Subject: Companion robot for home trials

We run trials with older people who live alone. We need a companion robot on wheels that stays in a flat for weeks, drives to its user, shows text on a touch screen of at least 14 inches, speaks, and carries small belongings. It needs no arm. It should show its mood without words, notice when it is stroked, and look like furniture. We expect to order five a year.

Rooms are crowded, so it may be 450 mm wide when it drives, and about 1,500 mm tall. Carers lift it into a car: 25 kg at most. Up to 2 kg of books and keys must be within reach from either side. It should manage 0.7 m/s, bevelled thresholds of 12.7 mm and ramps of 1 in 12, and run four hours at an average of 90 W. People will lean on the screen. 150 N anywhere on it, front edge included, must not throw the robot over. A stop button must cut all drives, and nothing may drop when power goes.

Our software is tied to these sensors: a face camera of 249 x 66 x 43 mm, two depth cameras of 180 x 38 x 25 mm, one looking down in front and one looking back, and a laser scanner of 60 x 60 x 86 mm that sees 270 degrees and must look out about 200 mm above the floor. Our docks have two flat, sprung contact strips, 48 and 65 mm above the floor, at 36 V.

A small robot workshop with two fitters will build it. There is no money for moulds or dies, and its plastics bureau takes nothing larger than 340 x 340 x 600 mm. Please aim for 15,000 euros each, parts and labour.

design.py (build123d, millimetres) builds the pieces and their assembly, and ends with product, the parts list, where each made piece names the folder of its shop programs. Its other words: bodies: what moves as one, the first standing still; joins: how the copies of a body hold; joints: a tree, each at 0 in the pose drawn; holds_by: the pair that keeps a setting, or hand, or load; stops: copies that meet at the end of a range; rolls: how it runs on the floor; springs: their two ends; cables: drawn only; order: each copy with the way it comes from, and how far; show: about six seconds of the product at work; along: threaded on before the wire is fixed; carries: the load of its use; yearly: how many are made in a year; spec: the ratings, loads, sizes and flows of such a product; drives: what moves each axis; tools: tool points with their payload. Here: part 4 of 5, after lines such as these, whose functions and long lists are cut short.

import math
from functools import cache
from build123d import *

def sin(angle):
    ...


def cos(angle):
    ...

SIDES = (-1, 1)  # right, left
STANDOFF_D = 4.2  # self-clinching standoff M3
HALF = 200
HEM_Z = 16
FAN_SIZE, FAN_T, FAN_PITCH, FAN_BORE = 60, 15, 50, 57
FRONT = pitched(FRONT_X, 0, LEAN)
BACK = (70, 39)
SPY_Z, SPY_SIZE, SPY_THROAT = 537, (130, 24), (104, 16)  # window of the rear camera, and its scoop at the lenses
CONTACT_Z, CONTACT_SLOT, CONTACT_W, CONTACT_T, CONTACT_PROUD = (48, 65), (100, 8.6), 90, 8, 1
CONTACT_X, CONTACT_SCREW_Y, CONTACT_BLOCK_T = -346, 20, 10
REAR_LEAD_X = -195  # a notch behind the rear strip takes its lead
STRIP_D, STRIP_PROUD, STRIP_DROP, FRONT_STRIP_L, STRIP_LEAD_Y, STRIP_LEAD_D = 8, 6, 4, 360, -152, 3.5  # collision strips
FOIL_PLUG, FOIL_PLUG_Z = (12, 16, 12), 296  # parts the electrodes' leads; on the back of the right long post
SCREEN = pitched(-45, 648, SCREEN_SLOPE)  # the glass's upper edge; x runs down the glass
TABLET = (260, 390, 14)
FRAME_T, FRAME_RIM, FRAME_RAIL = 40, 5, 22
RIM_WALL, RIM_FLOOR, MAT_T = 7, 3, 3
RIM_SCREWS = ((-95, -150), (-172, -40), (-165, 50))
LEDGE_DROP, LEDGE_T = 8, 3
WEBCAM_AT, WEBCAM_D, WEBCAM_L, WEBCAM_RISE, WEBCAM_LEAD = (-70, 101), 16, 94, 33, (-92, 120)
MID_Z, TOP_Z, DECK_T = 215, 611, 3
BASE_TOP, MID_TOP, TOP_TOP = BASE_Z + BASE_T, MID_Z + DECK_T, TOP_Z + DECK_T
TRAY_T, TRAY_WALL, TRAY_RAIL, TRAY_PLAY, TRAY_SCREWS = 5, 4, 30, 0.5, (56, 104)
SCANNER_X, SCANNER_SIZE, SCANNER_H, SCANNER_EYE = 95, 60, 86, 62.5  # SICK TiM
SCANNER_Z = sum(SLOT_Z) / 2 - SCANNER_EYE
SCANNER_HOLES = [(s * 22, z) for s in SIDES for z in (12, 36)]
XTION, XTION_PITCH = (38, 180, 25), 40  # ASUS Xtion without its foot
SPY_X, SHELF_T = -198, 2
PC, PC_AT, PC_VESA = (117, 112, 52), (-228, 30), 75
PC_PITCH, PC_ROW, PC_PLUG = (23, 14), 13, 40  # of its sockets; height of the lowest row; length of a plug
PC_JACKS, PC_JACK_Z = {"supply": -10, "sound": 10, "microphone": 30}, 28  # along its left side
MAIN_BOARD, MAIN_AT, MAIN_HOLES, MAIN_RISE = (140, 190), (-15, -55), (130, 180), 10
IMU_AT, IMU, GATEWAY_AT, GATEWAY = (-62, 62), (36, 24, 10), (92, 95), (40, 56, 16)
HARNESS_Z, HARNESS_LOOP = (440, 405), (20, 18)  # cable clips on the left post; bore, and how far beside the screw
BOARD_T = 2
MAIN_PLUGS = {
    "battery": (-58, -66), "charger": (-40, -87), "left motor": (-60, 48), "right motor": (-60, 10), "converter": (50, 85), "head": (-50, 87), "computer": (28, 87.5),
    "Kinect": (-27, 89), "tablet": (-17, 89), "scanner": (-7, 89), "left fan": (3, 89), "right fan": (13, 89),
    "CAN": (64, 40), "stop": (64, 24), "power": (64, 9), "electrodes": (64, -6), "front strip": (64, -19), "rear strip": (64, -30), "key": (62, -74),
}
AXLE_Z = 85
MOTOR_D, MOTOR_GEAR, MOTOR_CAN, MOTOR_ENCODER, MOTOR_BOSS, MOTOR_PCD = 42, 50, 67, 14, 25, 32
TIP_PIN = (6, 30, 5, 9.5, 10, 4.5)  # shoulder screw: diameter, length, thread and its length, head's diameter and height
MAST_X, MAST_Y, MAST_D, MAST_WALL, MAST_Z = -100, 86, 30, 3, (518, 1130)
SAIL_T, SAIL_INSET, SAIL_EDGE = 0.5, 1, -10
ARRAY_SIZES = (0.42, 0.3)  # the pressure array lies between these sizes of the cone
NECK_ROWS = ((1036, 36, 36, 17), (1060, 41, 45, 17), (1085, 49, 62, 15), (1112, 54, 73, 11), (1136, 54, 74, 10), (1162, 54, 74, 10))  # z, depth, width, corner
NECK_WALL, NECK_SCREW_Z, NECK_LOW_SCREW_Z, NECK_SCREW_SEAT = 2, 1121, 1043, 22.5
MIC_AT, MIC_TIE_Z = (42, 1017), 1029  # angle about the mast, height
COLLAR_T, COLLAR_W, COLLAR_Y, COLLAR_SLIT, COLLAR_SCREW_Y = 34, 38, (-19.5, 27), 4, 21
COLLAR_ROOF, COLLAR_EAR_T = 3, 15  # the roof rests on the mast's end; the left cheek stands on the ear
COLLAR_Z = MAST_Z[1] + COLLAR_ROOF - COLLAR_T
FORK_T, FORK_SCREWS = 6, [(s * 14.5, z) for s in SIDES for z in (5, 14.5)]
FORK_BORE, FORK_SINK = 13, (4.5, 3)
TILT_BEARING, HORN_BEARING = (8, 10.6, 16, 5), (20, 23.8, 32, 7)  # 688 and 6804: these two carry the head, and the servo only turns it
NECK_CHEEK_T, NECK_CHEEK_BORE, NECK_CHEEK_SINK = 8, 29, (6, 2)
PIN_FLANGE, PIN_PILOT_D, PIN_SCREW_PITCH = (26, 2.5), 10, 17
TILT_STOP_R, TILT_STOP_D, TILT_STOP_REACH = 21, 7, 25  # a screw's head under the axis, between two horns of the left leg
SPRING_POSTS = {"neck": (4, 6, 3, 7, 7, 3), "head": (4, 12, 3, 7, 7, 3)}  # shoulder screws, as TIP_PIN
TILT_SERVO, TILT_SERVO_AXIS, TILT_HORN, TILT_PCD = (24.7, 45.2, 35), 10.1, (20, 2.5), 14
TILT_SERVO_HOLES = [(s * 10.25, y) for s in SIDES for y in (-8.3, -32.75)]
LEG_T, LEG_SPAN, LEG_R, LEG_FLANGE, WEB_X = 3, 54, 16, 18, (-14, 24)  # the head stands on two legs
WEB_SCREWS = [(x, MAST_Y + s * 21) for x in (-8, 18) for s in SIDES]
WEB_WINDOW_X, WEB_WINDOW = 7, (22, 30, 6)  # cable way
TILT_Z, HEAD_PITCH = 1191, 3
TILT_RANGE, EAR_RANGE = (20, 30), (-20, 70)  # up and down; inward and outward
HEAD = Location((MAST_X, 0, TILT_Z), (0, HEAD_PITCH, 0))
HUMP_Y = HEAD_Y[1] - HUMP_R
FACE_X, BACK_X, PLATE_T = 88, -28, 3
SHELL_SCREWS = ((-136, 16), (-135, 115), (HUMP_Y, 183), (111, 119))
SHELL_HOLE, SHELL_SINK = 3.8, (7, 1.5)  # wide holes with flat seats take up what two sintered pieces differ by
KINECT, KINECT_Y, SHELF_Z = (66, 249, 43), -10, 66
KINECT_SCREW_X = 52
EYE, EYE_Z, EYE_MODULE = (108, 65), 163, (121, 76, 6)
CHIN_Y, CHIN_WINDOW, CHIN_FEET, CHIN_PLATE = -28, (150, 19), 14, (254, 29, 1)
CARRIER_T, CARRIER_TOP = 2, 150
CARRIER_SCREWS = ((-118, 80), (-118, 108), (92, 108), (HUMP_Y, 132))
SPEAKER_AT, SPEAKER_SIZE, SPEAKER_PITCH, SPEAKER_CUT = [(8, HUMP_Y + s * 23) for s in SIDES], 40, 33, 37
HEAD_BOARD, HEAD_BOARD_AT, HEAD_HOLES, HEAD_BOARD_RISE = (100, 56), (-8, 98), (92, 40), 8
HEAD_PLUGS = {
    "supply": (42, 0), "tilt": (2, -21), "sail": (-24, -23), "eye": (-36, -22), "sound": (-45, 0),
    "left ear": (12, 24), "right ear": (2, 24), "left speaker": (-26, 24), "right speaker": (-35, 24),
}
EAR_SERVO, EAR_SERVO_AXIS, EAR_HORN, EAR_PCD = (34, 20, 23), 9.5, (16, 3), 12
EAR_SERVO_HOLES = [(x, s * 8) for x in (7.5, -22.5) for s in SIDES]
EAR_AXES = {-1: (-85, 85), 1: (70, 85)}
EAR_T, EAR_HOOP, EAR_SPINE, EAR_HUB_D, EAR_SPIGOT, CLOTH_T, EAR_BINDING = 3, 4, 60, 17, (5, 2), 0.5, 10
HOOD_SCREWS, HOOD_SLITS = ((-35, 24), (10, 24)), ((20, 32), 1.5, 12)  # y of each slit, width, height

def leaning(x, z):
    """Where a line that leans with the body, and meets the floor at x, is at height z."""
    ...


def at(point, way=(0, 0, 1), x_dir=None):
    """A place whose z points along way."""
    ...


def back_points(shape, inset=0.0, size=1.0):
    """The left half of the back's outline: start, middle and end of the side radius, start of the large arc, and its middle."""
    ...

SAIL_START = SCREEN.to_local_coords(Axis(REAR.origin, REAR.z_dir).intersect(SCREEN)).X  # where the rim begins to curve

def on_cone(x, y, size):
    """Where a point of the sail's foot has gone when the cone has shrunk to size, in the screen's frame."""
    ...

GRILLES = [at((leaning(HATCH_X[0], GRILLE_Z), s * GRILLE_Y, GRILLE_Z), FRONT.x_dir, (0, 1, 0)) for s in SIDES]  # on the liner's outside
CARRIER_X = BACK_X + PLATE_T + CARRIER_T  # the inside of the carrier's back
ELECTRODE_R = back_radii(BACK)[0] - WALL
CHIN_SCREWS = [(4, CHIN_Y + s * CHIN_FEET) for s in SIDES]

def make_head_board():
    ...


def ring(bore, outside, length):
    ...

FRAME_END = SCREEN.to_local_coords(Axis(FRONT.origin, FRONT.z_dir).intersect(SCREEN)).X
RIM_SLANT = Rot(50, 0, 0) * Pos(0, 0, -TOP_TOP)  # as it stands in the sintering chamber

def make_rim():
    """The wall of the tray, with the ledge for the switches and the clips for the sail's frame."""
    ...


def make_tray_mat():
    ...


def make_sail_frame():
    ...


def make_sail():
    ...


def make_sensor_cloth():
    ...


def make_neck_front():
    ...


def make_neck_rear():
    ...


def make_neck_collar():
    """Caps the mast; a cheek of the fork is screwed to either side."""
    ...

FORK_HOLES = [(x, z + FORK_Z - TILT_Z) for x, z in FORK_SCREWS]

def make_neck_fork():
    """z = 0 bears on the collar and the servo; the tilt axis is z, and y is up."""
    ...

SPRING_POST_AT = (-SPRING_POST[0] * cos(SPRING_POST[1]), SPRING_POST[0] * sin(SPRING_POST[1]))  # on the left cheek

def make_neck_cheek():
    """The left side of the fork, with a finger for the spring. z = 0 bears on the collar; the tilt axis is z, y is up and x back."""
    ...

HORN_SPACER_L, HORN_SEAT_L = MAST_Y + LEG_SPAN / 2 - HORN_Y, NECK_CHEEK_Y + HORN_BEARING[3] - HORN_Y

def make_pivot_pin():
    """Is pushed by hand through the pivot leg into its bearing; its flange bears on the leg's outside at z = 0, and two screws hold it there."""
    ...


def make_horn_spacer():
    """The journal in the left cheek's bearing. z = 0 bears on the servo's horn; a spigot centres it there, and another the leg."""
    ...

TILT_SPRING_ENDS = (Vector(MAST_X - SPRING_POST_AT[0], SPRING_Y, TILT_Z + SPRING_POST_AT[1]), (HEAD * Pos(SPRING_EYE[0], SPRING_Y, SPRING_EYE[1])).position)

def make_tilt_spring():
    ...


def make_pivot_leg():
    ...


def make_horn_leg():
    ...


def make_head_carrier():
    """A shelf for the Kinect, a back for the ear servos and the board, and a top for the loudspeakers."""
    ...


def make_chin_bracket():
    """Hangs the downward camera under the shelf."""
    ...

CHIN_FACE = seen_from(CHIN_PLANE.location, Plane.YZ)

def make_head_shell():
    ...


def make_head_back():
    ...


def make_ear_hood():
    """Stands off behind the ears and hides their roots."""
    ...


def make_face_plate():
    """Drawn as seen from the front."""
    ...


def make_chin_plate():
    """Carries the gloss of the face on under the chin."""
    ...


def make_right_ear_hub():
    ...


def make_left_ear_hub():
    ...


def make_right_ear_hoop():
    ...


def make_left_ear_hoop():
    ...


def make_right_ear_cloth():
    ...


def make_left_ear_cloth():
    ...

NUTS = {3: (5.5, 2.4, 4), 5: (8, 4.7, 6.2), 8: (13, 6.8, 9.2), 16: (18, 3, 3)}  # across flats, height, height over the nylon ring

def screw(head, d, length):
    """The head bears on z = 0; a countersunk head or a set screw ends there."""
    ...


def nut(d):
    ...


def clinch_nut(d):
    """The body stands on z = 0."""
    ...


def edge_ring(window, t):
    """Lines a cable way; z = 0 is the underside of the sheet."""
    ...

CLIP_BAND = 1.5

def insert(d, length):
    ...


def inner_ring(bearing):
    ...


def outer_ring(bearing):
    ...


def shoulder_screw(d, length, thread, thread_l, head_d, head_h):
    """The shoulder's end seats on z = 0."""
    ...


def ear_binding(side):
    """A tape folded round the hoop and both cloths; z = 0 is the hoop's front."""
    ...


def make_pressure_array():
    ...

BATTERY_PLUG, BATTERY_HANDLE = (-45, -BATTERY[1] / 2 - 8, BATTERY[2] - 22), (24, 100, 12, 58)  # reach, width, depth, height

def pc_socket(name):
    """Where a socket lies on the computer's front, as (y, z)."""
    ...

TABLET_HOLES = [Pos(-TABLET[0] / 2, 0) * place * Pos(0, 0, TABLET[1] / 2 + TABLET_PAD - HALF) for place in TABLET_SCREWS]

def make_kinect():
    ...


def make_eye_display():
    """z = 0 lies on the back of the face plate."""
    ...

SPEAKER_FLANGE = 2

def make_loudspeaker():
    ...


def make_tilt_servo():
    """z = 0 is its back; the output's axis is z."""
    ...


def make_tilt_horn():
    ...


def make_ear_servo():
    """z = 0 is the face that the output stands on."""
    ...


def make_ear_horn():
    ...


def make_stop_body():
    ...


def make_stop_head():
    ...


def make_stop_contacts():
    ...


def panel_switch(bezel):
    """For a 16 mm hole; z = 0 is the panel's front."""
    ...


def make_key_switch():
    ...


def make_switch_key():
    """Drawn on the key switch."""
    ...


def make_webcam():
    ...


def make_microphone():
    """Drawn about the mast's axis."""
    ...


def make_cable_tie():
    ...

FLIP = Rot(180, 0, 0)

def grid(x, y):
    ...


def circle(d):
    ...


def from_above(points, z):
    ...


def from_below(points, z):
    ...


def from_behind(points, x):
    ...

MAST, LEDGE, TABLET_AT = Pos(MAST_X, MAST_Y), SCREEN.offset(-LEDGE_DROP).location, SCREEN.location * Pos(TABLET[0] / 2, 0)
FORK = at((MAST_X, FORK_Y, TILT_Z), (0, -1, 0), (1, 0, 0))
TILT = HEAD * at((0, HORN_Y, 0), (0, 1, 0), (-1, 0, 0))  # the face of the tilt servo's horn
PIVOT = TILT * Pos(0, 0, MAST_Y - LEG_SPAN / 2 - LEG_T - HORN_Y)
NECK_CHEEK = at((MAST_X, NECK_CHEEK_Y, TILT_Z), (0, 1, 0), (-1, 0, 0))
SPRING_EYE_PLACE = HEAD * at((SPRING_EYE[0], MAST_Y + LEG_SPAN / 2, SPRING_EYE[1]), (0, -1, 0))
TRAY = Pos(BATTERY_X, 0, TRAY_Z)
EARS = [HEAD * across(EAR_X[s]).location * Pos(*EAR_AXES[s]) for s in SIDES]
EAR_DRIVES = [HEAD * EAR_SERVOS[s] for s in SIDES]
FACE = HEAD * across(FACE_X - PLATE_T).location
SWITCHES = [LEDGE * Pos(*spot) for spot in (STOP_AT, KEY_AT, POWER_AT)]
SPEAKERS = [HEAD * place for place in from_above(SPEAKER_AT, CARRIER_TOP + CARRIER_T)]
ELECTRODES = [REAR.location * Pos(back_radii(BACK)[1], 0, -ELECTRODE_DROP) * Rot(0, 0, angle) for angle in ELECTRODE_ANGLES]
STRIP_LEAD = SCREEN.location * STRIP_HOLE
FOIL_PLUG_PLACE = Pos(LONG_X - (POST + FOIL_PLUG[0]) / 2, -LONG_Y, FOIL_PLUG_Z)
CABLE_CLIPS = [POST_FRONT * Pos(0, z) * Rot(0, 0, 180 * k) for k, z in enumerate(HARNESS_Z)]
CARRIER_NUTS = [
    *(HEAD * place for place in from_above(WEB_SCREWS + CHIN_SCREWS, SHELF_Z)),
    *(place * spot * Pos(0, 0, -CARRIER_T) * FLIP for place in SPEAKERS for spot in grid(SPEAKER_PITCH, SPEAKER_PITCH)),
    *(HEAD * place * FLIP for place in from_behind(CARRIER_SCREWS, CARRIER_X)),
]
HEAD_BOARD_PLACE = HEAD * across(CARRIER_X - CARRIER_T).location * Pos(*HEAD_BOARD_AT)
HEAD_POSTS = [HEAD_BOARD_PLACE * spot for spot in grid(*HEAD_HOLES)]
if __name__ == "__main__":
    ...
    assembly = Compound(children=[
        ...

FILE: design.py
        RIM_SLANT.inverse() * make_rim(),  # Rim-1
        *[place * screw("countersunk", 3, 6) for place in from_above(RIM_SCREWS, TOP_TOP + RIM_FLOOR)],  # Rim screw
        Pos(0, 0, TOP_TOP + RIM_FLOOR) * make_tray_mat(),  # Tray mat-1
        SWITCHES[0] * make_stop_body(),  # Stop button-1
        SWITCHES[0] * make_stop_head(),  # Stop button head-1
        SWITCHES[0] * make_stop_contacts(),  # Stop button contacts-1
        SWITCHES[1] * Rot(0, 0, 90) * make_key_switch(),  # Key switch-1
        SWITCHES[1] * Rot(0, 0, 90) * make_switch_key(),  # Switch key-1
        SWITCHES[2] * panel_switch(2),  # Power button-1
        *[place * Pos(0, 0, -LEDGE_T) * FLIP * nut(16) for place in SWITCHES],  # Switch nut
        Pos(*WEBCAM_AT, TOP_TOP + RIM_FLOOR) * make_webcam(),  # Webcam-1
        MAST * Rot(0, 0, MIC_AT[0]) * make_microphone(),  # Microphone-1
        MAST * Pos(0, 0, MIC_TIE_Z) * Rot(0, 0, MIC_AT[0]) * make_cable_tie(),  # Cable tie-1
        SCREEN.location * make_sail_frame(),  # Sail frame-1
        Pos() * make_sail(),  # Sail-1
        Pos() * make_sensor_cloth(),  # Sensor cloth-1
        Pos() * make_pressure_array(),  # Pressure array-1
        MAST * Pos(0, 0, COLLAR_Z) * make_neck_collar(),  # Neck collar-1
        MAST * at((COLLAR_W / 2, COLLAR_SCREW_Y, COLLAR_Z + COLLAR_EAR_T / 2), (1, 0, 0)) * screw("cap", 4, 35),  # Collar screw-1
        FORK * make_neck_fork(),  # Neck fork-1
        NECK_CHEEK * make_neck_cheek(),  # Neck cheek-1
        *[side * spot * screw("cap", 3, 12) for side in (FORK, NECK_CHEEK) for spot in from_above(FORK_HOLES, FORK_T)],  # Fork screw
        NECK_CHEEK * inner_ring(HORN_BEARING),  # Horn bearing inner ring-1
        NECK_CHEEK * outer_ring(HORN_BEARING),  # Horn bearing outer ring-1
        NECK_CHEEK * Pos(0, -TILT_STOP_R, NECK_CHEEK_T) * screw("cap", 4, 8),  # Tilt stop screw-1
        NECK_CHEEK * Pos(*SPRING_POST_AT) * FLIP * shoulder_screw(*SPRING_POSTS["neck"]),  # Neck spring post-1
        SPRING_EYE_PLACE * shoulder_screw(*SPRING_POSTS["head"]),  # Head spring post-1
        SPRING_EYE_PLACE * Pos(0, 0, -LEG_T) * FLIP * nut(3),  # Spring post nut-1
        at(TILT_SPRING_ENDS[0], TILT_SPRING_ENDS[1] - TILT_SPRING_ENDS[0]) * make_tilt_spring(),  # Tilt spring-1
        FORK * inner_ring(TILT_BEARING),  # Tilt bearing inner ring-1
        FORK * outer_ring(TILT_BEARING),  # Tilt bearing outer ring-1
        FORK * Rot(0, 180, 0) * make_tilt_servo(),  # Tilt servo-1
        *[FORK * place * screw("cap", 2, 6) for place in from_above(TILT_SERVO_HOLES, FORK_T - FORK_SINK[1])],  # Tilt servo screw
        MAST * make_neck_front(),  # Neck front-1
        MAST * make_neck_rear(),  # Neck rear-1
        *[MAST * at((s * NECK_SCREW_SEAT, 0, NECK_SCREW_Z), (s, 0, 0)) * screw("button", 3, 10) for s in SIDES],  # Neck screw
        MAST * at((NECK_ROWS[0][1] / 2, 0, NECK_LOW_SCREW_Z), (1, 0, 0)) * screw("button", 3, 6),  # Lower neck screw-1
        TILT * make_tilt_horn(),  # Tilt servo horn-1
        TILT * make_horn_spacer(),  # Horn spacer-1
        *[TILT * spot * Pos(0, 0, HORN_SPACER_L + LEG_T) * screw("button", 3, 16) for spot in circle(TILT_PCD)],  # Horn screw
        PIVOT * make_pivot_pin(),  # Pivot pin-1
        *[PIVOT * spot * Pos(0, 0, -PIN_FLANGE[1]) * FLIP * screw("countersunk", 3, 6) for spot in grid(PIN_SCREW_PITCH, 0)],  # Pivot screw
        HEAD * make_pivot_leg(),  # Pivot leg-1
        HEAD * make_horn_leg(),  # Horn leg-1
        HEAD * make_head_carrier(),  # Head carrier-1
        *[place * clinch_nut(3) for place in CARRIER_NUTS],  # Carrier nut
        HEAD * Pos(WEB_WINDOW_X, MAST_Y, SHELF_Z - CARRIER_T) * edge_ring(WEB_WINDOW, CARRIER_T),  # Carrier grommet-1
        *[HEAD * place * screw("button", 3, 8) for place in from_below(WEB_SCREWS, SHELF_Z - CARRIER_T - LEG_T)],  # Web screw
        HEAD * Pos(FACE_X - KINECT[0] / 2, KINECT_Y, SHELF_Z) * make_kinect(),  # Kinect-1
        HEAD * Pos(KINECT_SCREW_X, KINECT_Y, SHELF_Z - CARRIER_T) * FLIP * screw("button", 6.35, 8),  # Kinect screw-1
        HEAD * make_chin_bracket(),  # Chin bracket-1
        *[HEAD * place * screw("button", 3, 6) for place in from_below(CHIN_SCREWS, SHELF_Z - 2 * CARRIER_T)],  # Chin bracket screw
        *[place * ring(3, STANDOFF_D, HEAD_BOARD_RISE) for place in HEAD_POSTS],  # Head board standoff
        HEAD_BOARD_PLACE * Pos(0, 0, HEAD_BOARD_RISE) * make_head_board(),  # Head board-1
        *[place * Pos(0, 0, HEAD_BOARD_RISE + BOARD_T) * screw("button", 3, 6) for place in HEAD_POSTS],  # Head board screw
        *[place * make_loudspeaker() for place in SPEAKERS],  # Loudspeaker
        *[place * spot * Pos(0, 0, SPEAKER_FLANGE) * screw("button", 3, 6) for place in SPEAKERS for spot in grid(SPEAKER_PITCH, SPEAKER_PITCH)],  # Loudspeaker screw
        *[place * make_ear_servo() for place in EAR_DRIVES],  # Ear servo
        *[place * Pos(0, 0, EAR_HORN[1]) * make_ear_horn() for place in EAR_DRIVES],  # Ear servo horn
        *[place * spot * screw("cap", 2, 6) for place in EAR_DRIVES for spot in from_above(EAR_SERVO_HOLES, CARRIER_T)],  # Ear servo screw
        HEAD * make_head_shell(),  # Head shell-1
        *[HEAD * place * insert(3, 4) for place in from_behind(SHELL_SCREWS, BACK_X + PLATE_T)],  # Shell insert
        HEAD * make_head_back(),  # Head back-1
        *[HEAD * place * screw("button", 3, 6) for place in from_behind(SHELL_SCREWS, BACK_X + SHELL_SINK[1])],  # Shell screw
        *[HEAD * place * screw("countersunk", 3, 8) for place in from_behind(CARRIER_SCREWS, BACK_X)],  # Carrier screw
        FACE * make_face_plate(),  # Face plate-1
        HEAD * CHIN_FACE.offset(-CHIN_PLATE[2]).location * make_chin_plate(),  # Chin plate-1
        FACE * Pos(HUMP_Y, EYE_Z) * make_eye_display(),  # Eye display-1
        EARS[0] * make_right_ear_hub(),  # Right ear hub-1
        EARS[0] * make_right_ear_hoop(),  # Right ear hoop-1
        *[EARS[0] * Pos(0, 0, z) * make_right_ear_cloth() for z in (0, -EAR_T - CLOTH_T)],  # Right ear cloth
        EARS[0] * ear_binding(-1),  # Right ear binding-1
        EARS[1] * make_left_ear_hub(),  # Left ear hub-1
        EARS[1] * make_left_ear_hoop(),  # Left ear hoop-1
        *[EARS[1] * Pos(0, 0, z) * make_left_ear_cloth() for z in (0, -EAR_T - CLOTH_T)],  # Left ear cloth
        EARS[1] * ear_binding(1),  # Left ear binding-1
        *[EARS[0] * spot * Pos(0, 0, -EAR_T) * FLIP * screw("cap", 2, 10) for spot in circle(EAR_PCD)],  # Right ear screw
        *[EARS[1] * spot * Pos(0, 0, -EAR_T) * FLIP * screw("cap", 2, 16) for spot in circle(EAR_PCD)],  # Left ear screw
        HEAD * make_ear_hood(),  # Ear hood-1
        *[HEAD * place * screw("pan", 2.9, 13) for place in from_behind(HOOD_SCREWS, BACK_X - 4)],  # Hood screw
    ])


# ---------------------------------------------------------------- product

ALUMINIUM, SHEET, BLACK, WOOD_FILM, WHITE, MINT = "aluminium 6061-T6", "aluminium 5052-H32", "black anodised aluminium", "beech", "#e9e9e6 paint", "#9fd3c7 fabric"
# The wood look of ABS and PA12 is a printed grain under clear lacquer, and goes on as one coat of paint
MADE = {
    (SHEET, "aluminium"): ["Base plate", "Middle deck", "Battery strap", "Scanner bracket", "Camera shelf", "Top deck", "Motor plate", "Bearing retainer", "Head carrier", "Chin bracket"],
    (SHEET, BLACK): ["Pivot leg", "Horn leg"],
    ("mild steel S235", "zinc steel"): ["Castor bridge"],
    ("spring steel", "steel"): ["Anti-tip spring", "Tilt spring"],
    (ALUMINIUM, "aluminium"): ["Drive block", "Wheel centre", "Outer spacer", "Mast clamp", "Neck collar", "Neck fork", "Neck cheek", "Horn spacer", "Right ear hub", "Left ear hub"],
    ("aluminium 6063-T6", "aluminium"): ["Short post", "Long post"],
    ("aluminium 6063-T6", "grey anodised aluminium"): ["Mast"],
    ("stainless steel 303", "stainless steel"): ["Axle", "Inner spacer", "Pivot pin"],
    ("stainless steel 304", "stainless steel"): ["Sail frame", "Fan grille"],
    ("brass C260", "black nickel"): ["Charging contact"],
    ("ABS", WOOD_FILM): ["Side panel", "Front panel", "Front skirt", "Rear skirt", "Rear door"],
    ("ABS", "black plastic"): ["Liner", "Door bar", "Upper corner strip", "Lower corner strip"],
    ("plywood", WOOD_FILM): ["Screen frame"],
    ("PA12", WOOD_FILM): ["Rim", "Wheel cover", "Door cup", "Camera scoop"],
    ("PA12", "black plastic"): ["Panel bracket", "Front bracket", "Contact block", "Battery tray", "Anti-tip bracket", "Anti-tip leg"],
    ("PA12", WHITE): ["Neck front", "Neck rear", "Head shell", "Head back", "Ear hood"],
    ("PC", "#9fd3c7 plastic"): ["Right ear hoop", "Left ear hoop"],
    ("acrylic", "black plastic"): ["Face plate", "Chin plate"],
    ("fabric", MINT): ["Sensor cloth", "Right ear cloth", "Left ear cloth"],
    ("fabric", "white fabric"): ["Sail"],
    ("felt", "#26272b felt"): ["Tray mat"],
    ("foam", "black foam"): ["Battery pad"],
    ("FR4", "green"): ["Main board", "Head board"],
}
# Wheel, set, motor, horn, pivot, roller and ear screws go in with thread locker, which isn't listed as a join
STANDARD = {
    "ISO7380 M3x6": ["Main board screw", "Head board screw", "Camera screw", "Lower neck screw", "Chin bracket screw", "Loudspeaker screw", "Shell screw"],
    "ISO7380 M3x8": ["Retainer screw", "Scanner screw", "Web screw"],
    "ISO7380 M3x10": ["Neck screw"],
    "ISO7380 M3x16": ["Horn screw", "Contact screw"],
    "ISO7380 M4x8": ["Computer screw", "Liner screw", "Converter screw", "Bridge screw"],
    "ISO7380 M4x10": ["Lower bracket screw", "Scanner bracket screw", "Anti-tip screw"],
    "ISO7380 M4x12": ["Upper bracket screw"],
    "ISO7380 M5x6": ["Clip screw"],
    "ISO7380 M5x8": ["Shelf screw"],
    "ISO7380 M5x10": ["Angle screw", "Angle foot screw"],
    "ISO7380 M5x12": ["Drive block screw", "Wheel screw"],
    "ISO7380 M5x16": ["Post screw"],
    "ISO7380 M8x16": ["Castor screw"],
    "ISO4762 M2x6": ["Ear servo screw", "Tilt servo screw"],
    "ISO4762 M2x10": ["Right ear screw"],
    "ISO4762 M2x16": ["Left ear screw"],
    "ISO4762 M3x12": ["Fork screw"],
    "ISO4762 M4x8": ["Tilt stop screw"],
    "ISO4762 M4x10": ["Motor screw"],
    "ISO4762 M4x12": ["Motor plate screw"],
    "ISO4762 M4x25": ["Frame screw"],
    "ISO4762 M4x35": ["Collar screw"],
    "ISO4762 M5x20": ["Clamp foot screw", "Clamp screw"],
    "ISO10642 M3x6": ["Rim screw", "Pivot screw"],
    "ISO10642 M3x8": ["Carrier screw", "Cover screw"],
    "ISO10642 M3x10": ["Tablet screw"],
    "ISO10642 M4x10": ["Tray screw"],
    "ISO10642 M5x20": ["Roller screw"],
    "ISO4026 M5x6": ["Set screw"],
    "ISO2338 4x8": ["Mast pin"],
    "TAPPING 2.9x13": ["Contact block screw", "Hood screw"],
    "TAPPING 4.8x16": ["Fan screw"],
    "ISO10511 M3": ["Spring post nut"],
    "ISO7040 M5": ["Anti-tip nut"],
    "ISO7040 M8": ["Castor nut"],
    "CLINCH M3": ["Carrier nut"],
    "CLINCH M4": ["Deck nut", "Scanner bracket nut"],
    "CLINCH M5": ["Angle nut"],
    "ISO7089 M4": ["Frame washer"],
    "ISO7089 M5": ["Shelf washer", "Anti-tip washer"],
    "INSERT M3x4": ["Shell insert"],
    "INSERT M3x6": ["Door insert"],
    "INSERT M4x6": ["Bracket insert", "Tray insert"],
    "INSERT M5x5": ["Roller insert"],
    "STANDOFF M3x8": ["Head board standoff"],
    "STANDOFF M3x10": ["Main board standoff"],
    "BEARING 6001": ["Wheel bearing inner ring", "Wheel bearing outer ring"],
    "BEARING 688": ["Tilt bearing inner ring", "Tilt bearing outer ring"],
    "BEARING 6804": ["Horn bearing inner ring", "Horn bearing outer ring"],
}
PITCH = {2: 0.4, 3: 0.5, 4: 0.7, 5: 0.8, 6.35: 1.27, 16: 1}
GEARMOTOR = "planetary gear motor 24 V 2.8 A, 51:1, 110 rpm, 2.7 N m, with encoder and side socket"
SWIVEL = "swivel castor, top plate 77 x 67, 75 x 25 polyurethane, 75 kg"
TILT_UNIT = "bus servo 12 V, 345:1 steel gears, 1.57 N m rated, 4.9 N m stall, absolute magnetic encoder, thermal cut-out at 70 degrees C"
EAR_UNIT = "bus servo 5 V, 288:1, 0.1 N m rated, 0.52 N m stall, absolute magnetic encoder, aluminium horn"
STOP_UNIT = "emergency stop button 16 mm, 30 mm head, twist release, 2 NC"
TABLET_UNIT = "open-frame touch monitor 15.6 inch, 12 V 10 W, M3 side mounts"
KEY_UNIT = "panel key switch 16 mm, 2 positions, 3 A, with its key"
ROLLER_UNIT = "ball-bearing guide roller 30 x 9, polyurethane, bore 5, 40 kg"
AHEAD, BEHIND, LEFT, RIGHT, ABOVE, BELOW = (1, 0, 0), (-1, 0, 0), (0, 1, 0), (0, -1, 0), (0, 0, 1), (0, 0, -1)


def listed(vector):
    return [round(v, 4) for v in vector]


def point(place, *spot):
    return listed((place * Pos(*spot)).position)


def way_of(place, way=ABOVE):
    """A direction of a place, in the product's frame."""
    return listed((place * Pos(*way)).position - place.position)


def threads(d, depth, places, male=False):
    return [{"male": male, "d": d, "pitch": PITCH[d], "from": point(place, 0, 0, 0), "to": point(place, 0, 0, -depth)} for place in places]


def unit(name, material, finish, grams, *holes):
    return {"bought": name, "material": material, "finish": finish, "grams": grams, **({"threads": sum(holes, [])} if holes else {})}


def named(name, first, last=None):
    """The copies of a piece from first to last; with one number, that many."""
    return [f"{name}-{k}" for k in (range(first, last + 1) if last else range(1, first + 1))]


def half(name, count, k):
    """The copies of a piece on side k, of which each side has count."""
    return named(name, (k - 1) * count + 1, k * count)


def put(copies, way=None, travel=60, **more):
    return {"put": [copies] if isinstance(copies, str) else copies, **({"from": list(way), "travel": travel} if way else {}), **more}


def group(name, way, travel, *steps):
    """Built aside, then put in."""
    return [{"group": name, "steps": list(steps)}, put("@" + name, way, travel)]


def drive_steps(k):
    out, inward = ((RIGHT, LEFT), (LEFT, RIGHT))[k - 1]
    first, second = ([f"Wheel bearing {ring_name} ring-{2 * k - j}" for ring_name in ("inner", "outer")] for j in (1, 0))
    return [
        {"group": f"gearmotor {k}", "steps": [put([f"Gearbox-{k}", f"Motor-{k}", f"Motor shaft-{k}"]), put(f"Motor plate-{k}", out), put(half("Motor screw", 4, k), out)]},
        {"group": f"wheel {k}", "steps": [put(f"Wheel centre-{k}"), put(f"Tyre-{k}", out)]},
        *group(
            f"drive {k}", ABOVE, 100, put(f"Drive block-{k}"), put(first, out), put([f"Inner spacer-{2 * k - 1}", f"Outer spacer-{k}"], out), put(second, out),
            put(f"Bearing retainer-{k}", out), put(half("Retainer screw", 4, k), out), put(f"Axle-{k}", inward, 80), put(f"Inner spacer-{2 * k}", out), put(f"Axle key-{k}", ABOVE),
            put(f"@gearmotor {k}", inward), put(half("Motor plate screw", 4, k), inward), put(half("Set screw", 2, k), ABOVE),
        ),
        put(half("Drive block screw", 4, k), BELOW), put(f"@wheel {k}", out), put(f"Wheel washer-{k}", out), put(f"Wheel screw-{k}", out),
    ]


def side_steps(k):
    out, inward = ((RIGHT, LEFT), (LEFT, RIGHT))[k - 1]
    brackets = [f"Panel bracket-{k + 8}", f"Panel bracket-{k + 10}"]
    return group(
        f"side {k}", out, 100, put(f"Side panel-{k}"), put([f"Door bar-{k}", f"Upper corner strip-{k}", *brackets], inward),
        put([f"Bracket insert-{k}", f"Bracket insert-{k + 2}"], ABOVE), put(half("Door insert", 3, k), out),
    )


def tip_steps(k):
    out, inward = ((RIGHT, LEFT), (LEFT, RIGHT))[k - 1]
    leg = [put(f"Anti-tip leg-{k}"), put(f"Roller insert-{k}", RIGHT), put([f"Roller hub-{k}", f"Roller-{k}"], BELOW), put(f"Roller screw-{k}", LEFT)]
    return [
        {"group": f"leg {k}", "steps": leg},
        *group(
            f"anti-tip {k}", ABOVE, 100, put(f"Anti-tip bracket-{k}"), put(f"@leg {k}", BELOW), put(f"Anti-tip pivot-{k}", inward),
            put(f"Anti-tip washer-{k}", out), put(f"Anti-tip nut-{k}", out), put(f"Anti-tip spring-{k}", BEHIND),
        ),
        put(half("Anti-tip screw", 4, k), ABOVE),
    ]


def ear_steps(name):
    cloths = put(f"{name} ear cloth-1", HEAD_AHEAD), put(f"{name} ear cloth-2", HEAD_BACK), put(f"{name} ear binding-1", in_place="wound")
    leaf = group(f"{name} ear", HEAD_BACK, 60, put(f"{name} ear hoop-1"), *cloths)
    return [put(f"{name} ear hub-1", HEAD_BACK), *leaf, put(named(f"{name} ear screw", 4), HEAD_BACK)]


def wheel_body(k):
    return [f"{name}-{k}" for name in ("Motor shaft", "Axle", "Axle key", "Wheel centre", "Tyre", "Wheel washer", "Wheel screw")] + half("Wheel bearing inner ring", 2, k) + half("Inner spacer", 2, k) + half("Set screw", 2, k)


def ear_body(k, name):
    return [f"Ear servo horn-{k}", f"{name} ear hub-1", f"{name} ear hoop-1", *named(f"{name} ear cloth", 2), f"{name} ear binding-1", *named(f"{name} ear screw", 4)]


def joined(how, one, others):
    return [[other, one, how] for other in others]


HEAD_AHEAD, HEAD_BACK, HEAD_UP, HEAD_DOWN = (way_of(HEAD, way) for way in (AHEAD, BEHIND, ABOVE, BELOW))
GLASS_UP, GLASS_DOWN, UP_THE_GLASS = (way_of(SCREEN.location, way) for way in (ABOVE, BELOW, BEHIND))
FRONT_AHEAD, FRONT_BACK = way_of(FRONT.location, AHEAD), way_of(FRONT.location, BEHIND)
BASE_BRACKETS = named("Panel bracket", 4) + named("Front bracket", 2)
PAIR = ((1, "right"), (2, "left"))
HEAD_COPIES = {
    "Tilt servo horn": 1, "Tilt bearing inner ring": 1, "Horn spacer": 1, "Horn screw": 4, "Pivot pin": 1, "Pivot screw": 2, "Pivot leg": 1, "Horn leg": 1, "Head carrier": 1, "Web screw": 4,
    "Kinect": 1, "Kinect screw": 1, "Chin bracket": 1, "Chin bracket screw": 2, "Head board standoff": 4, "Head board": 1, "Head board screw": 4, "Loudspeaker": 2,
    "Loudspeaker screw": 8, "Ear servo": 2, "Ear servo screw": 8, "Head shell": 1, "Shell insert": 4, "Head back": 1, "Shell screw": 4, "Carrier screw": 4, "Face plate": 1,
    "Carrier nut": len(CARRIER_NUTS), "Carrier grommet": 1, "Eye display": 1, "Ear hood": 1, "Hood screw": 2,
    "Horn bearing inner ring": 1, "Head spring post": 1, "Spring post nut": 1, "Chin plate": 1,
}
TILT_ENDS = [-TILT_RANGE[0] - HEAD_PITCH, TILT_RANGE[1] - HEAD_PITCH]
LOADS = [
    {"on": "Tablet-1", "newtons": 150, "way": GLASS_DOWN, "at": point(TABLET_AT, 0, 0, 0)},  # a hand leans on the screen
    {"on": "Screen frame-1", "newtons": 150, "way": list(BELOW), "at": point(SCREEN.location, FRAME_END - 5, 0, 0)},  # or on its front edge
    {"joint": "right wheel", "newton_metres": 5},
    {"joint": "head tilt", "newton_metres": 4.9},
]


def cable(d, *spots, finish="black rubber"):
    """A spot is a point of the body, or a place and a point in it."""
    bodies = ["head" if spot[0] is HEAD else "body" for spot in spots]
    points = [Vector(*(point(spot[0], *spot[1:]) if len(spot) == 4 else spot)) for spot in spots]
    legs = [(b - a).normalized() for a, b in zip(points, points[1:])]
    ways = [legs[0], *((a + b).normalized() for a, b in zip(legs, legs[1:])), legs[-1]]
    return {"d": d, "finish": finish, "through": [[body, listed(p), listed(w)] for body, p, w in zip(bodies, points, ways)]}


def to_main(plug):
    """The last stretch of a lead, down onto a plug of the main board."""
    x, y = MAIN_AT[0] + MAIN_PLUGS[plug][0], MAIN_AT[1] + MAIN_PLUGS[plug][1]
    return [(x, y, MID_Z + MAIN_RISE + BOARD_T + z) for z in (24, 8)]

def to_head(plug):
    y, z = HEAD_BOARD_AT[0] + HEAD_PLUGS[plug][0], HEAD_BOARD_AT[1] + HEAD_PLUGS[plug][1]
    return [(HEAD, CARRIER_X - CARRIER_T + HEAD_BOARD_RISE + BOARD_T + x, y, z) for x in (15, 6)]


def from_main(plug):
    return to_main(plug)[::-1]


def from_computer(socket):
    """Straight out of a socket for the length of its plug."""
    y, z = pc_socket(socket)
    return [(PC_AT[0] + PC[0] / 2 + x, PC_AT[1] + y, MID_TOP + z) for x in (-2, PC_PLUG - 10, PC_PLUG)]


def to_computer(socket):
    return from_computer(socket)[::-1]


def from_jack(jack):
    return [(PC_AT[0] + PC_JACKS[jack], PC_AT[1] + PC[1] / 2 + y, MID_TOP + PC_JACK_Z) for y in (-2, 14, 24)]


def through_clip(k, angle):
    """Upward through a cable clip; angle is the lead's place in the bundle."""
    x, y, z = point(CABLE_CLIPS[k], -HARNESS_LOOP[1], 0, HARNESS_LOOP[0] / 2 + CLIP_BAND)
    return [(x + BUNDLE_R * cos(angle), y + BUNDLE_R * sin(angle), z + rise) for rise in (-50, -10, 10)]


def up_the_mast(angle):
    x, y = MAST_X + BUNDLE_R * cos(angle), MAST_Y + BUNDLE_R * sin(angle)
    return [*through_clip(0, angle), *((x, y, z) for z in (MAST_Z[0] - 15, MAST_Z[0] + 25, MAST_Z[1] - 25, MAST_Z[1] - 2))]


def to_knuckle(angle, y):
    """Up the mast, past the tilt servo and out of the knuckle at y."""
    round_servo = ((16.5, -35), (16.5, 2), (13, 18)) if cos(angle) > 0 else ((-16, -35), (-16, 2), (-12, 15), (-3, 25))
    return [*up_the_mast(angle), *((MAST_X + x, y, TILT_Z + z) for x, z in round_servo)]


def up_the_neck(side):
    """Along the mast into the front (1) or rear (-1) cover of the neck, and past the collar."""
    notch = [(r * cos(MIC_AT[0]), r * sin(MIC_AT[0]), z) for r, z in ((16.2, MIC_TIE_Z + 4), (15.9, 1052))]
    return [(MAST, side * x, y, z) for x, y, z in (*notch, (17, 11, 1078), (21.2, 10, 1098), (21.5, 10, 1132))]


def to_tablet(y):
    glass = SCREEN.location
    return [(-112, y, 420), (-104, y, 575), (-82, y, 600), (glass, 2, y, -FRAME_T - 2.5), (glass, 22, y, -FRAME_T - 2.5), (glass, 48, y, -30), (glass, 56, y, -TABLET[2])]


BUNDLE_R = 6.5
BATTERY_SOCKET = TRAY * Pos(0, 0, TRAY_T) * Pos(BATTERY_PLUG)
# Supply and signals; every lead ends in a keyed plug, and plugs that fit each other's sockets carry the same rail
# 25.6 V (29.2 on charge), 20 A fuse: battery -> main board, 16.8 A with all five drives at their peak. A shunt and its monitor count the charge in and out.
#   The charger gives 5 A through a 7.5 A fuse (36 V from the dock on the two contacts); it reports its state, and the controller ends the charge.
#   The key switch draws in the main relay (30 A), which feeds all that follows and the board's own 5 V.
# Drive rail, 15 A fuse and two 30 A relays in series: two H-bridges (2.8 A, 5.2 A peak), and through a 4 A fuse the head's three servos (2.9 A at stall).
#   Each contact of the stop button drops one relay. The first holds itself, so after a stop only the lit button sets it again.
#   The controller closes the second once 220 ohm have charged the bridges, and reads both relays and both buttons back.
#   When the first drops, its rest contact puts 4.7 ohm across the bridges, which brakes both motors.
#   A pressed or cut collision strip bars the bridges' signals toward its side only, so the robot can back away.
#   One six-core lead carries each motor and its encoder. The controller also reads four touch electrodes, and talks CAN to computer and head.
# 12 V, 8 A converter behind a 7.5 A fuse: computer 3 A (5 A fuse); Kinect 1.3 A, monitor 0.9 A, scanner 0.35 A and two fans 0.3 A (4 A fuse).
#   The controller switches these two groups and the head's logic off on the dock, and the lit button wakes them.
# Head: one lead of 6 x 0.34 mm2 takes the drive rail, 25.6 V for the logic (2 A fuse, 0.35 A), two returns and CAN up the mast; it loses 0.3 V at most.
#   From the drive rail the head board makes 12 V, 5 A for the tilt servo (4.2 A at stall) and 5 V, 3 A for the ear servos (1.5 A each at stall).
#   From the other it makes 5 V, 2 A for itself, the eye display (0.4 A) and both amplifiers (1 A). It runs the servo bus and reads the sail's pressure array.
# From the computer: USB to Kinect, both depth cameras, webcam, inertial sensor, radio gateway and touch; HDMI to both displays; Ethernet to the scanner.
#   Sound and microphone each have a screened lead of their own, whose screen is their way back and meets no other ground in the head.
CABLES = [
    cable(
        7, *((BATTERY_SOCKET, *p) for p in ((0, 0, 0), (7, -17, 0), (28, -24, -1))), (-200, -108, 176), (-160, -98, 172), (-128, -88, 178), (-112, -84, 202), (-112, -84, 234),
        (-106, -92, 262), (-87, -109, 271), *to_main("battery"), finish="red rubber",
    ),
    cable(5, (0, -19, AXLE_Z + 24), (0, -19, 128), (-35, -28, 160), (-92, -34, 174), (-112, -34, 200), (-112, -34, 240), (-95, -40, 268), *to_main("right motor")),
    cable(5, (0, 19, AXLE_Z + 24), (0, 19, 130), (-35, 4, 162), (-92, -18, 176), (-112, -20, 200), (-112, -20, 240), (-95, -14, 268), *to_main("left motor")),
    cable(4, (103, -10, SCANNER_Z - 12), (103, -10, 108), (100, 8, 88), (80, 46, 96), (40, 48, 126), (-20, 38, 150), (-84, 22, 172), (-107, 18, 202), (-107, 18, 236), (-92, 15, 264), (-70, 13, 272), (-40, 20, 274), *to_main("scanner")),
    cable(5, (103, 10, SCANNER_Z - 12), (103, 10, 110), (99, 32, 94), (74, 70, 112), (34, 68, 140), (-24, 52, 158), (-86, 34, 178), (-108, 30, 212), *to_computer("scanner")),
    *[
        cable(
            3, (CONTACT_X, 0, z), (CONTACT_X + 9, 0, z), (CONTACT_X + 16, -12, z), (-329, -52, z), (-305 - 4 * k, -115, z + 14), (-262 - 4 * k, -146, 135), (-252 - 6 * k, -145, 205),
            (-252 - 6 * k, -138, 228), (-252 - 6 * k, -120, 234), (-252 - 6 * k, -100, 234), finish=colour,
        )
        for k, z, colour in zip((0, 1), CONTACT_Z, ("black rubber", "red rubber"))
    ],
    cable(5, (-176, -62, 232), (-155, -62, 240), (-120, -66, 278), (-80, -100, 294), (-60, -134, 276), *to_main("charger"), finish="red rubber"),
    cable(6, (-5, 80, MID_TOP + 30), (-4, 79, 258), (14, 57, 278), (31, 36, 268), *to_main("converter"), finish="red rubber"),
    cable(4, *from_jack("supply"), (-228, 124, 262), (-190, 108, 292), (-120, 70, 304), (-30, 44, 296), (8, 34, 274), *to_main("computer")),
    cable(4, *from_computer("CAN"), (-104, -2, 246), (-88, 2, 278), (-20, -4, 286), (38, -12, 274), *to_main("CAN")),
    cable(3, (IMU_AT[0] - IMU[0] / 2, IMU_AT[1], MID_TOP + 5), (-92, 58, 224), (-110, 45, 229), *to_computer("inertial sensor")),
    cable(3, (GATEWAY_AT[0] - GATEWAY[0] / 2, GATEWAY_AT[1] + 12, MID_TOP + 8), (56, 106, 232), (36, 102, 258), (-40, 88, 256), (-96, 70, 236), *to_computer("gateway")),
    cable(4, *from_computer("rear camera"), (-114, -4, 262), (-120, 0, 320), (-125, 0, 500), (-150, 0, SPY_Z), (SPY_X + XTION[0] / 2, 0, SPY_Z)),
    cable(
        3, *from_computer("webcam"), (-108, 26, 262), (-98, 100, 300), *through_clip(1, -45), (-98, 122, 505), (*WEBCAM_LEAD, 598), (*WEBCAM_LEAD, 620),
        (-85, 114, 632), (WEBCAM_AT[0] - 6, WEBCAM_AT[1] + 8, 632),
    ),
    cable(4, *from_computer("monitor"), (-110, 76, 256), (-104, 116, 292), (-108, 146, 350), *to_tablet(148)),
    cable(3, *from_computer("touch"), (-106, 54, 254), (-96, 116, 284), (-108, 158, 350), *to_tablet(160)),
    cable(3, *from_main("tablet"), (-38, 46, 280), (-76, 120, 322), (-108, 153, 365), *to_tablet(154)),
    *[
        cable(3, *from_main(plug), (-12, 34 + 12 * s, 290), (-50, 20 + 80 * s, 334), (-103, s * 142, 352), (-108, s * 143, 440), (-104, s * 136, 505), (GRILLES[s > 0], -s * 20, -FAN_SIZE / 2 - 8, -12), (GRILLES[s > 0], -s * 16, -FAN_SIZE / 2, -8))
        for s, plug in zip(SIDES, ("right fan", "left fan"))
    ],
    cable(4, *from_main("stop"), (36, -22, 282), (-60, 70, 312), *through_clip(1, 45), (-122, 152, 490), (-104, 172, 575), (SWITCHES[0], 0, 0, -48), (SWITCHES[0], 0, 0, -28)),
    cable(3, *from_main("key"), (36, -112, 288), (-54, 66, 322), *through_clip(1, 135), (-127, 148, 490), (-110, 165, 590), (SWITCHES[1], 0, 0, -40), (SWITCHES[1], 0, 0, -26)),
    cable(3, *from_main("power"), (36, -36, 284), (-64, 62, 318), *through_clip(1, -135), (-121, 138, 490), (-116, 152, 585), (-114, 154, 614), (SWITCHES[2], 0, 0, -33), (SWITCHES[2], 0, 0, -26)),
    cable(3, *((STRIP_LEAD, 0, 0, -z) for z in (0, 30, 46)), (leaning(88, 480), STRIP_LEAD_Y, 480), (leaning(86, 370), STRIP_LEAD_Y, 370), (105, -130, 296), (58, -84, 272), *to_main("front strip")),
    cable(
        3, (REAR_LEAD_X, -HALF, HEM_Z + STRIP_D / 2), (REAR_LEAD_X, -194, HEM_Z + STRIP_D / 2), (-183, -190.5, 21), (-174, -190, 40), (-166, -184, 72), (-108, -135, 140), (-110, -72, 170),
        (-112, -64, 200), (-112, -64, 240), (-85, -70, 280), (30, -84, 272), *to_main("rear strip"),
    ),
    *[
        cable(1.5, (place * Rot(0, 0, 6), 1 - ELECTRODE_R, 0, 30), (place * Rot(0, 0, 6), 6 - ELECTRODE_R, 0, 14), (-200, -20 - 30 * k, 306 - 3 * k), (-178, -100 - 4 * k, 306 - 3 * k), (FOIL_PLUG_PLACE, -FOIL_PLUG[0] / 2, 0, 10 - 3 * k))
        for k, place in enumerate(ELECTRODES)  # each is 150 longer than drawn, so the plug is within reach once the door is drawn back
    ],
    cable(2.5, (FOIL_PLUG_PLACE, 0, FOIL_PLUG[1] / 2, FOIL_PLUG[2] / 2), (-148, -90, 302), (-112, -52, 298), (30, -60, 276), *to_main("electrodes")),
    cable(
        5, *from_computer("Kinect"), (-111, 70, 278), (-108, 92, 340), *to_knuckle(55, 90), (HEAD, 12, 90, 50), (HEAD, 11, 90, 72), (HEAD, 9, 84, 94), (HEAD, 12, 66, 104),
        (HEAD, FACE_X - KINECT[0], 52, 102),
    ),
    cable(3, *from_main("Kinect"), (-48, 42, 282), (-106, 92, 336), *to_knuckle(130, 90), (HEAD, 3, 90, 50), (HEAD, 4, 90, 72), (HEAD, 8, 98, 90), (HEAD, FACE_X - KINECT[0], 102, 96)),
    cable(4, *from_computer("chin camera"), (-113, 46, 276), (-110, 80, 335), *to_knuckle(-55, 74), (HEAD, 24, 74, 36), (HEAD, 48, 74, 40), (HEAD, 60, CHIN_Y + XTION[1] / 2, 37)),
    cable(
        4, *from_computer("eye"), (-114, 24, 276), (-120, 78, 330), *to_knuckle(180, 83), (HEAD, 3, 83, 50), (HEAD, 4, 85, 75), (HEAD, 12, 94, 114), (HEAD, 55, 80, 140),
        (HEAD, FACE_X - PLATE_T - EYE_MODULE[2], 70, 150),
    ),
    cable(6, *from_main("head"), (-70, 40, 282), (-100, 82, 334), *to_knuckle(0, 82), (HEAD, 12, 81, 50), (HEAD, 12, 80, 68), (HEAD, 14, 68, 87), (HEAD, 15, 48, 95), *to_head("supply")),
    cable(
        3, *from_jack("sound"), (-210, 122, 262), (-175, 100, 300), (-128, 86, 340), *to_knuckle(-130, 76), (HEAD, 3, 76, 50), (HEAD, 4, 76, 68), (HEAD, 7, 62, 78), (HEAD, 12, 20, 84),
        (HEAD, 14, -36, 96), *to_head("sound"),
    ),
    cable(1.5, *from_jack("microphone"), (-192, 118, 258), (-165, 94, 304), (-120, 94, 345), *up_the_mast(95), (MAST, 2, 8, 1141), (MAST, 14, 10, 1144), *up_the_neck(1)[::-1]),
    cable(3, (MAST_X + 5, 72, TILT_Z + TILT_SERVO_AXIS), (MAST_X + 6, 72, TILT_Z + 26), (HEAD, 9, 74, 50), (HEAD, 10, 74, 66), (HEAD, 16, 60, 74), (HEAD, 14, 12, 75), *to_head("tilt")),
    cable(2.5, (HEAD, -8, EAR_AXES[-1][0] + 24.5, 88), (HEAD, -2, -52, 92), (HEAD, 10, -34, 110), (HEAD, 10, -14, 121), *to_head("right ear")),
    cable(2.5, (HEAD, -6, EAR_AXES[1][0] - 24.5, 90), (HEAD, -2, 39, 98), (HEAD, 8, 28, 114), (HEAD, 8, 12, 121), *to_head("left ear")),
    *[cable(2, (HEAD, x, y, CARRIER_TOP + CARRIER_T - 18), (HEAD, x + 4, y - 5, 127), (HEAD, 12, y / 4 - 30, 124), *to_head(plug)) for (x, y), plug in zip(SPEAKER_AT, ("right speaker", "left speaker"))],
    cable(2.5, (HEAD, FACE_X - PLATE_T - EYE_MODULE[2], -20, 140), (HEAD, 55, -28, 128), (HEAD, 20, -42, 112), (HEAD, 12, -44, 86), *to_head("eye")),
    cable(  # four fine cores to the pressure array
        1.5, (SCREEN.location, *(on_cone(SAIL_START + back_points(BACK, SAIL_INSET)[-1][0], 0, ARRAY_SIZES[1] + 0.04) + Vector(1, 0, 0))), (MAST, -19, 10, 1018), *up_the_neck(-1),
        (MAST, -20.5, 7, 1158), (MAST, -20.5, 7, TILT_Z + 3), (MAST, -13, 7, TILT_Z + 18), (MAST, -2, 5, TILT_Z + 27), (HEAD, 7, 86, 50), (HEAD, 7, 86, 72), (HEAD, 18, 56, 82), (HEAD, 14, -20, 80), *to_head("sail"),
    ),
]

product = {
    "name": "Home companion robot",
    "yearly": 5,
    "pieces": {
        **{name: {"folder": name.lower().replace(" ", "_").replace("-", "_"), "material": material, "finish": finish} for (material, finish), names in MADE.items() for name in names},
        "Rim": {"folder": "rim", "material": "PA12", "finish": WOOD_FILM, "inside": "#d9dadd paint"},
        **{name: {"bought": size} for size, names in STANDARD.items() for name in names},
        "Gearbox": unit(GEARMOTOR, "steel and zinc", "steel", 350, threads(4, 8, circle(MOTOR_PCD))),
        "Motor": unit(GEARMOTOR, "zinc steel", "grey zinc steel", 352),
        "Motor shaft": unit(GEARMOTOR, "steel C45", "steel", 11.8),
        "Axle key": unit("parallel key DIN6885 A 4 x 4 x 16, steel C45", "steel C45", "bright steel", 1.9),
        "Wheel washer": unit("large or penny washer ISO7093 M5, 15 x 1, zinc steel", "zinc steel", "zinc steel", 1.2),
        "Tyre": unit("polyurethane tyre 170 x 30, for bonding to a seat of 150", "polyurethane", "dark grey plastic", 165),
        "Castor plate": unit(SWIVEL, "zinc steel", "zinc steel", 153),
        "Castor fork": unit(SWIVEL, "zinc steel", "zinc steel", 194),
        "Castor wheel": unit(SWIVEL, "rubber", "grey", 87),
        "Hammer nut": unit("sliding nut with sprung ball for profile 20, slot 6, M5, steel", "zinc steel", "zinc steel", 2.4, threads(5, 4.4, [Pos(0, 0, 1.3)])),
        "Roller": unit(ROLLER_UNIT, "polyurethane", "dark grey plastic", 10),
        "Roller hub": unit(ROLLER_UNIT, "steel", "steel", 3),
        "Anti-tip pivot": unit("shoulder screw ISO7379 6 x 30, M5", "alloy steel", "blackened steel", 10.4, threads(5, TIP_PIN[3], [Pos()], True)),
        "Neck spring post": unit("shoulder screw 4 x 6, M3", "stainless steel 303", "stainless steel", 1.8, threads(3, SPRING_POSTS["neck"][3], [Pos()], True)),
        "Head spring post": unit("shoulder screw 4 x 12, M3", "stainless steel 303", "stainless steel", 2.4, threads(3, SPRING_POSTS["head"][3], [Pos()], True)),
        "Corner angle": unit("corner angle 28 x 28 for profile 20", "aluminium", "aluminium", 15),
        "Battery": unit("LiFePO4 battery pack 25.6 V 15 Ah, with handle, 30 A protection, balancing and thermistor", "lithium cells in ABS", "#23262b plastic", 3500),
        "Charger": unit("charger module for LiFePO4, 36 V DC in, 29.2 V 5 A out, with status and inhibit lines", "aluminium", "aluminium", 280),
        "Converter 12 V": unit("DC-DC converter 18 to 36 V in, 12 V 8 A out", "aluminium", "aluminium", 230),
        "Computer": unit("embedded PC 12 V 35 W, with CAN, VESA 75", "aluminium", "dark grey paint", 650, threads(4, 7, [spot * FLIP for spot in grid(PC_VESA, PC_VESA)])),
        "Laser scanner": unit("2D laser scanner SICK TiM, 270 degrees, 9 to 28 V, 4 W", "aluminium and PC", "black plastic", 250, threads(3, 6, from_behind(SCANNER_HOLES, -SCANNER_SIZE / 2))),
        "Inertial sensor": unit("inertial sensor, USB 5 V", "ABS", "black plastic", 12),
        "Radio gateway": unit("radio gateway for room sensors 868 MHz, USB 5 V", "ABS", "white plastic", 25),
        "Depth camera": unit("depth camera ASUS Xtion, USB 5 V 2.5 W", "ABS", "black plastic", 150, threads(3, 6, [spot * FLIP for spot in grid(0, XTION_PITCH)])),
        "Kinect": unit("depth camera Kinect 2 without its foot, 12 V 15 W", "ABS", "#0b0b0d plastic", 700, threads(6.35, 7, from_below([(KINECT_SCREW_X - FACE_X + KINECT[0] / 2, 0)], 0))),
        "Kinect screw": unit("camera screw 1/4-20 x 8", "stainless steel 304", "stainless steel", 3.5, threads(6.35, 8, [Pos()], True)),
        "Webcam": unit("webcam with foot, USB 5 V", "ABS", "#b9bcc0 plastic", 45),
        "Grommet": unit("rubber grommet for a 20 mm hole, bore 15, 3 mm panel", "rubber EPDM", "black rubber", 1.9),
        "Deck grommet": unit("rubber edge ring for a 24 x 44 opening, 3 mm panel", "rubber EPDM", "black rubber", 1.6),
        "Carrier grommet": unit("rubber edge ring for a 22 x 30 opening, 2 mm panel", "rubber EPDM", "black rubber", 1.1),
        "Mast bush": unit("ribbed nylon cable bush for a tube of bore 24", "PA6", "black plastic", 0.9),
        "Cable clip": unit("nylon P-clip for a bundle of 20, screw eye M5", "PA6", "black plastic", 1.5),
        "Microphone": unit("clip microphone with foam shield, screened two-core lead and 3.5 mm plug", "ABS", "black plastic", 5),
        "Cable tie": unit("nylon cable tie, 2.5 wide", "PA6", "white plastic", 0.4),
        "Tablet": unit(TABLET_UNIT, "glass and aluminium", "#0b0b0d plastic", 1300, threads(3, 7, TABLET_HOLES)),
        "Tablet display": unit(TABLET_UNIT, "glass", "#8f9384 plastic", 170),
        "Eye display": unit("display 5 inch 800 x 480, HDMI, 5 V 2 W", "glass", "#3a3d48 plastic", 110),
        "Loudspeaker": unit("loudspeaker 40 mm square, 8 ohm 3 W", "zinc steel", "black paint", 44),
        "Fan": unit("fan 60 mm, 15 thick, 12 V 1.8 W", "pbt, glass-filled", "black plastic", 41),
        "Tilt servo": unit(TILT_UNIT, "aluminium", "black plastic", 69, threads(2, 4, from_below(TILT_SERVO_HOLES, 0))),
        "Tilt servo horn": unit(TILT_UNIT, "aluminium", "aluminium", 5, threads(3, TILT_HORN[1] + 2, circle(TILT_PCD))),
        "Ear servo": unit(EAR_UNIT, "PA6", "black plastic", 17, threads(2, 6, from_above(EAR_SERVO_HOLES, 0))),
        "Ear servo horn": unit(EAR_UNIT, "aluminium", "aluminium", 2, threads(2, EAR_HORN[1] + 0.5, circle(EAR_PCD))),
        "Stop button": unit(STOP_UNIT, "pa6", "black plastic", 5, threads(16, 9.5, [Pos()], True)),
        "Stop button head": unit(STOP_UNIT, "pa6", "red plastic", 6),
        "Stop button contacts": unit(STOP_UNIT, "pa6", "grey plastic", 5),
        "Key switch": unit(KEY_UNIT, "zinc", "chrome", 25, threads(16, 15, [Pos()], True)),
        "Switch key": unit(KEY_UNIT, "nickel brass", "nickel", 4.7),
        "Power button": unit("ring-lit push button for a 16 mm hole, 3 A", "stainless steel 304", "stainless steel", 16, threads(16, 15, [Pos()], True)),
        "Switch nut": unit("panel nut M16 x 1", "nickel brass", "nickel", 2.4, threads(16, NUTS[16][1], [FLIP])),
        "Front collision strip": unit("self-adhesive switching strip 8 x 6, 360 long, with end resistor", "rubber EPDM", "black rubber", 20),
        "Rear collision strip": unit("self-adhesive switching strip 8 x 6, 880 long, with end resistor", "rubber EPDM", "black rubber", 48),
        "Pressure array": unit("piezoresistive textile pressure sensor, three fields, with four-core lead, sewn on", "fabric", MINT, 4),
        "Right ear binding": unit("bias binding 25 wide, 650 long", "fabric", MINT, 3),
        "Left ear binding": unit("bias binding 25 wide, 740 long", "fabric", MINT, 3.5),
        "Touch electrode": unit("self-adhesive copper foil tape 50 x 220", "copper", "copper", 5),
        "Foil plug": unit("four-way plug and socket, keyed, parted by hand", "PA6", "black plastic", 3),
        "Cup screw": unit("knurled thumb screw DIN464 M3 x 8", "stainless steel 303", "stainless steel", 3.8, threads(3, 8, [Pos()], True)),
        "Door screw": unit("knurled thumb screw DIN464 M3 x 10", "stainless steel 303", "stainless steel", 3.9, threads(3, 10, [Pos()], True)),
        "Strap screw": unit("knurled thumb screw DIN464 M4 x 10", "stainless steel 303", "stainless steel", 8.9, threads(4, 10, [Pos()], True)),
    },
    "bodies": {
        "body": ["Base plate-1"],
        "right wheel": wheel_body(1),
        "left wheel": wheel_body(2),
        "castor fork": ["Castor fork-1"],
        "castor wheel": ["Castor wheel-1"],
        **{f"{side} anti-tip leg": [f"{name}-{k}" for name in ("Anti-tip leg", "Roller hub", "Roller insert", "Roller screw")] for k, side in PAIR},
        **{f"{side} roller": [f"Roller-{k}"] for k, side in PAIR},
        "head": [copy for name, count in HEAD_COPIES.items() for copy in named(name, count)] + ["Depth camera-2", *named("Camera screw", 3, 4)],
        "right ear": ear_body(1, "Right"),
        "left ear": ear_body(2, "Left"),
        "stop button": ["Stop button head-1"],
    },
    "joins": [
        *[[f"Wheel bearing {ring_name} ring-{k}", f"{seat}-{(k + 1) // 2}", "press"] for ring_name, seat in (("inner", "Axle"), ("outer", "Drive block")) for k in range(1, 5)],
        *[[f"Tyre-{k}", f"Wheel centre-{k}", "glue"] for k in (1, 2)],
        ["Tilt bearing outer ring-1", "Neck fork-1", "press"],
        ["Horn bearing outer ring-1", "Neck cheek-1", "press"],
        ["Horn bearing inner ring-1", "Horn spacer-1", "press"],
        *joined("press", "Mast-1", ["Mast bush-1", "Mast pin-1"]),
        *joined("press", "Middle deck-1", named("Main board standoff", 4) + named("Deck nut", 10) + named("Angle nut", 2)),
        *joined("press", "Top deck-1", named("Deck nut", 11, 12)),
        *joined("press", "Scanner bracket-1", named("Scanner bracket nut", 2)),
        *joined("press", "Head carrier-1", named("Head board standoff", 4) + named("Carrier nut", len(CARRIER_NUTS))),
        *joined("press", "Head shell-1", named("Shell insert", 4)),
        *joined("press", "Battery tray-1", named("Tray insert", 2)),
        *[[f"Roller insert-{k}", f"Anti-tip leg-{k}", "press"] for k in (1, 2)],
        *[[f"Bracket insert-{k}", bracket_name, "press"] for k, bracket_name in enumerate(named("Panel bracket", 9, 12) + named("Front bracket", 5, 6) + BASE_BRACKETS, 1)],
        *[join for k in (1, 2) for join in joined("press", f"Door bar-{k}", half("Door insert", 3, k))],
        *joined("clamp", "Mast-1", [*named("Mast clamp", 2), "Neck collar-1"]),
        *[join for k in (1, 2) for join in joined("glue", f"Side panel-{k}", [f"Door bar-{k}", f"Upper corner strip-{k}", *(f"Panel bracket-{k + j}" for j in (0, 4, 6, 8, 10))])],
        *joined("glue", "Front panel-1", named("Front bracket", 3, 6)),
        *joined("glue", "Front skirt-1", named("Front bracket", 2) + named("Lower corner strip", 2)),  # the strips back the side panels ahead of the wheels
        *joined("glue", "Rear skirt-1", named("Panel bracket", 3, 4)),
        *joined("glue", "Rear door-1", [*named("Door cup", 4), "Camera scoop-1"]),
        ["Chin plate-1", "Head shell-1", "glue"],
        ["Battery pad-1", "Battery strap-1", "glue"],
        *joined("glue", "Rear collision strip-1", ["Rear skirt-1", *named("Side panel", 2)]),
        ["Front collision strip-1", "Screen frame-1", "glue"],
        *joined("glue", "Rear door-1", named("Touch electrode", 4)),
        ["Foil plug-1", "Long post-1", "glue"],
        *joined("glue", "Middle deck-1", ["Inertial sensor-1", "Radio gateway-1"]),
        *joined("glue", "Rim-1", ["Tray mat-1", "Webcam-1"]),
        *joined("glue", "Face plate-1", ["Eye display-1", "Head shell-1"]),
        *joined("tie", "Mast-1", ["Cable tie-1"]),
        ["Cable tie-1", "Microphone-1", "tie"],
        ["Sail frame-1", "Rim-1", "snap"],
        # The hems are stitched shut and the foot is whip-stitched to the frame; the thread isn't drawn
        *joined("sew", "Sensor cloth-1", ["Sail-1", "Pressure array-1"]),
        # An ear's cloths are tacked to the hoop with glue, and stitched through the binding just inside the hoop's rim
        *[join for name in ("Right", "Left") for how, piece in (("glue", "hoop"), ("sew", "binding")) for join in joined(how, f"{name} ear {piece}-1", named(f"{name} ear cloth", 2))],
    ],
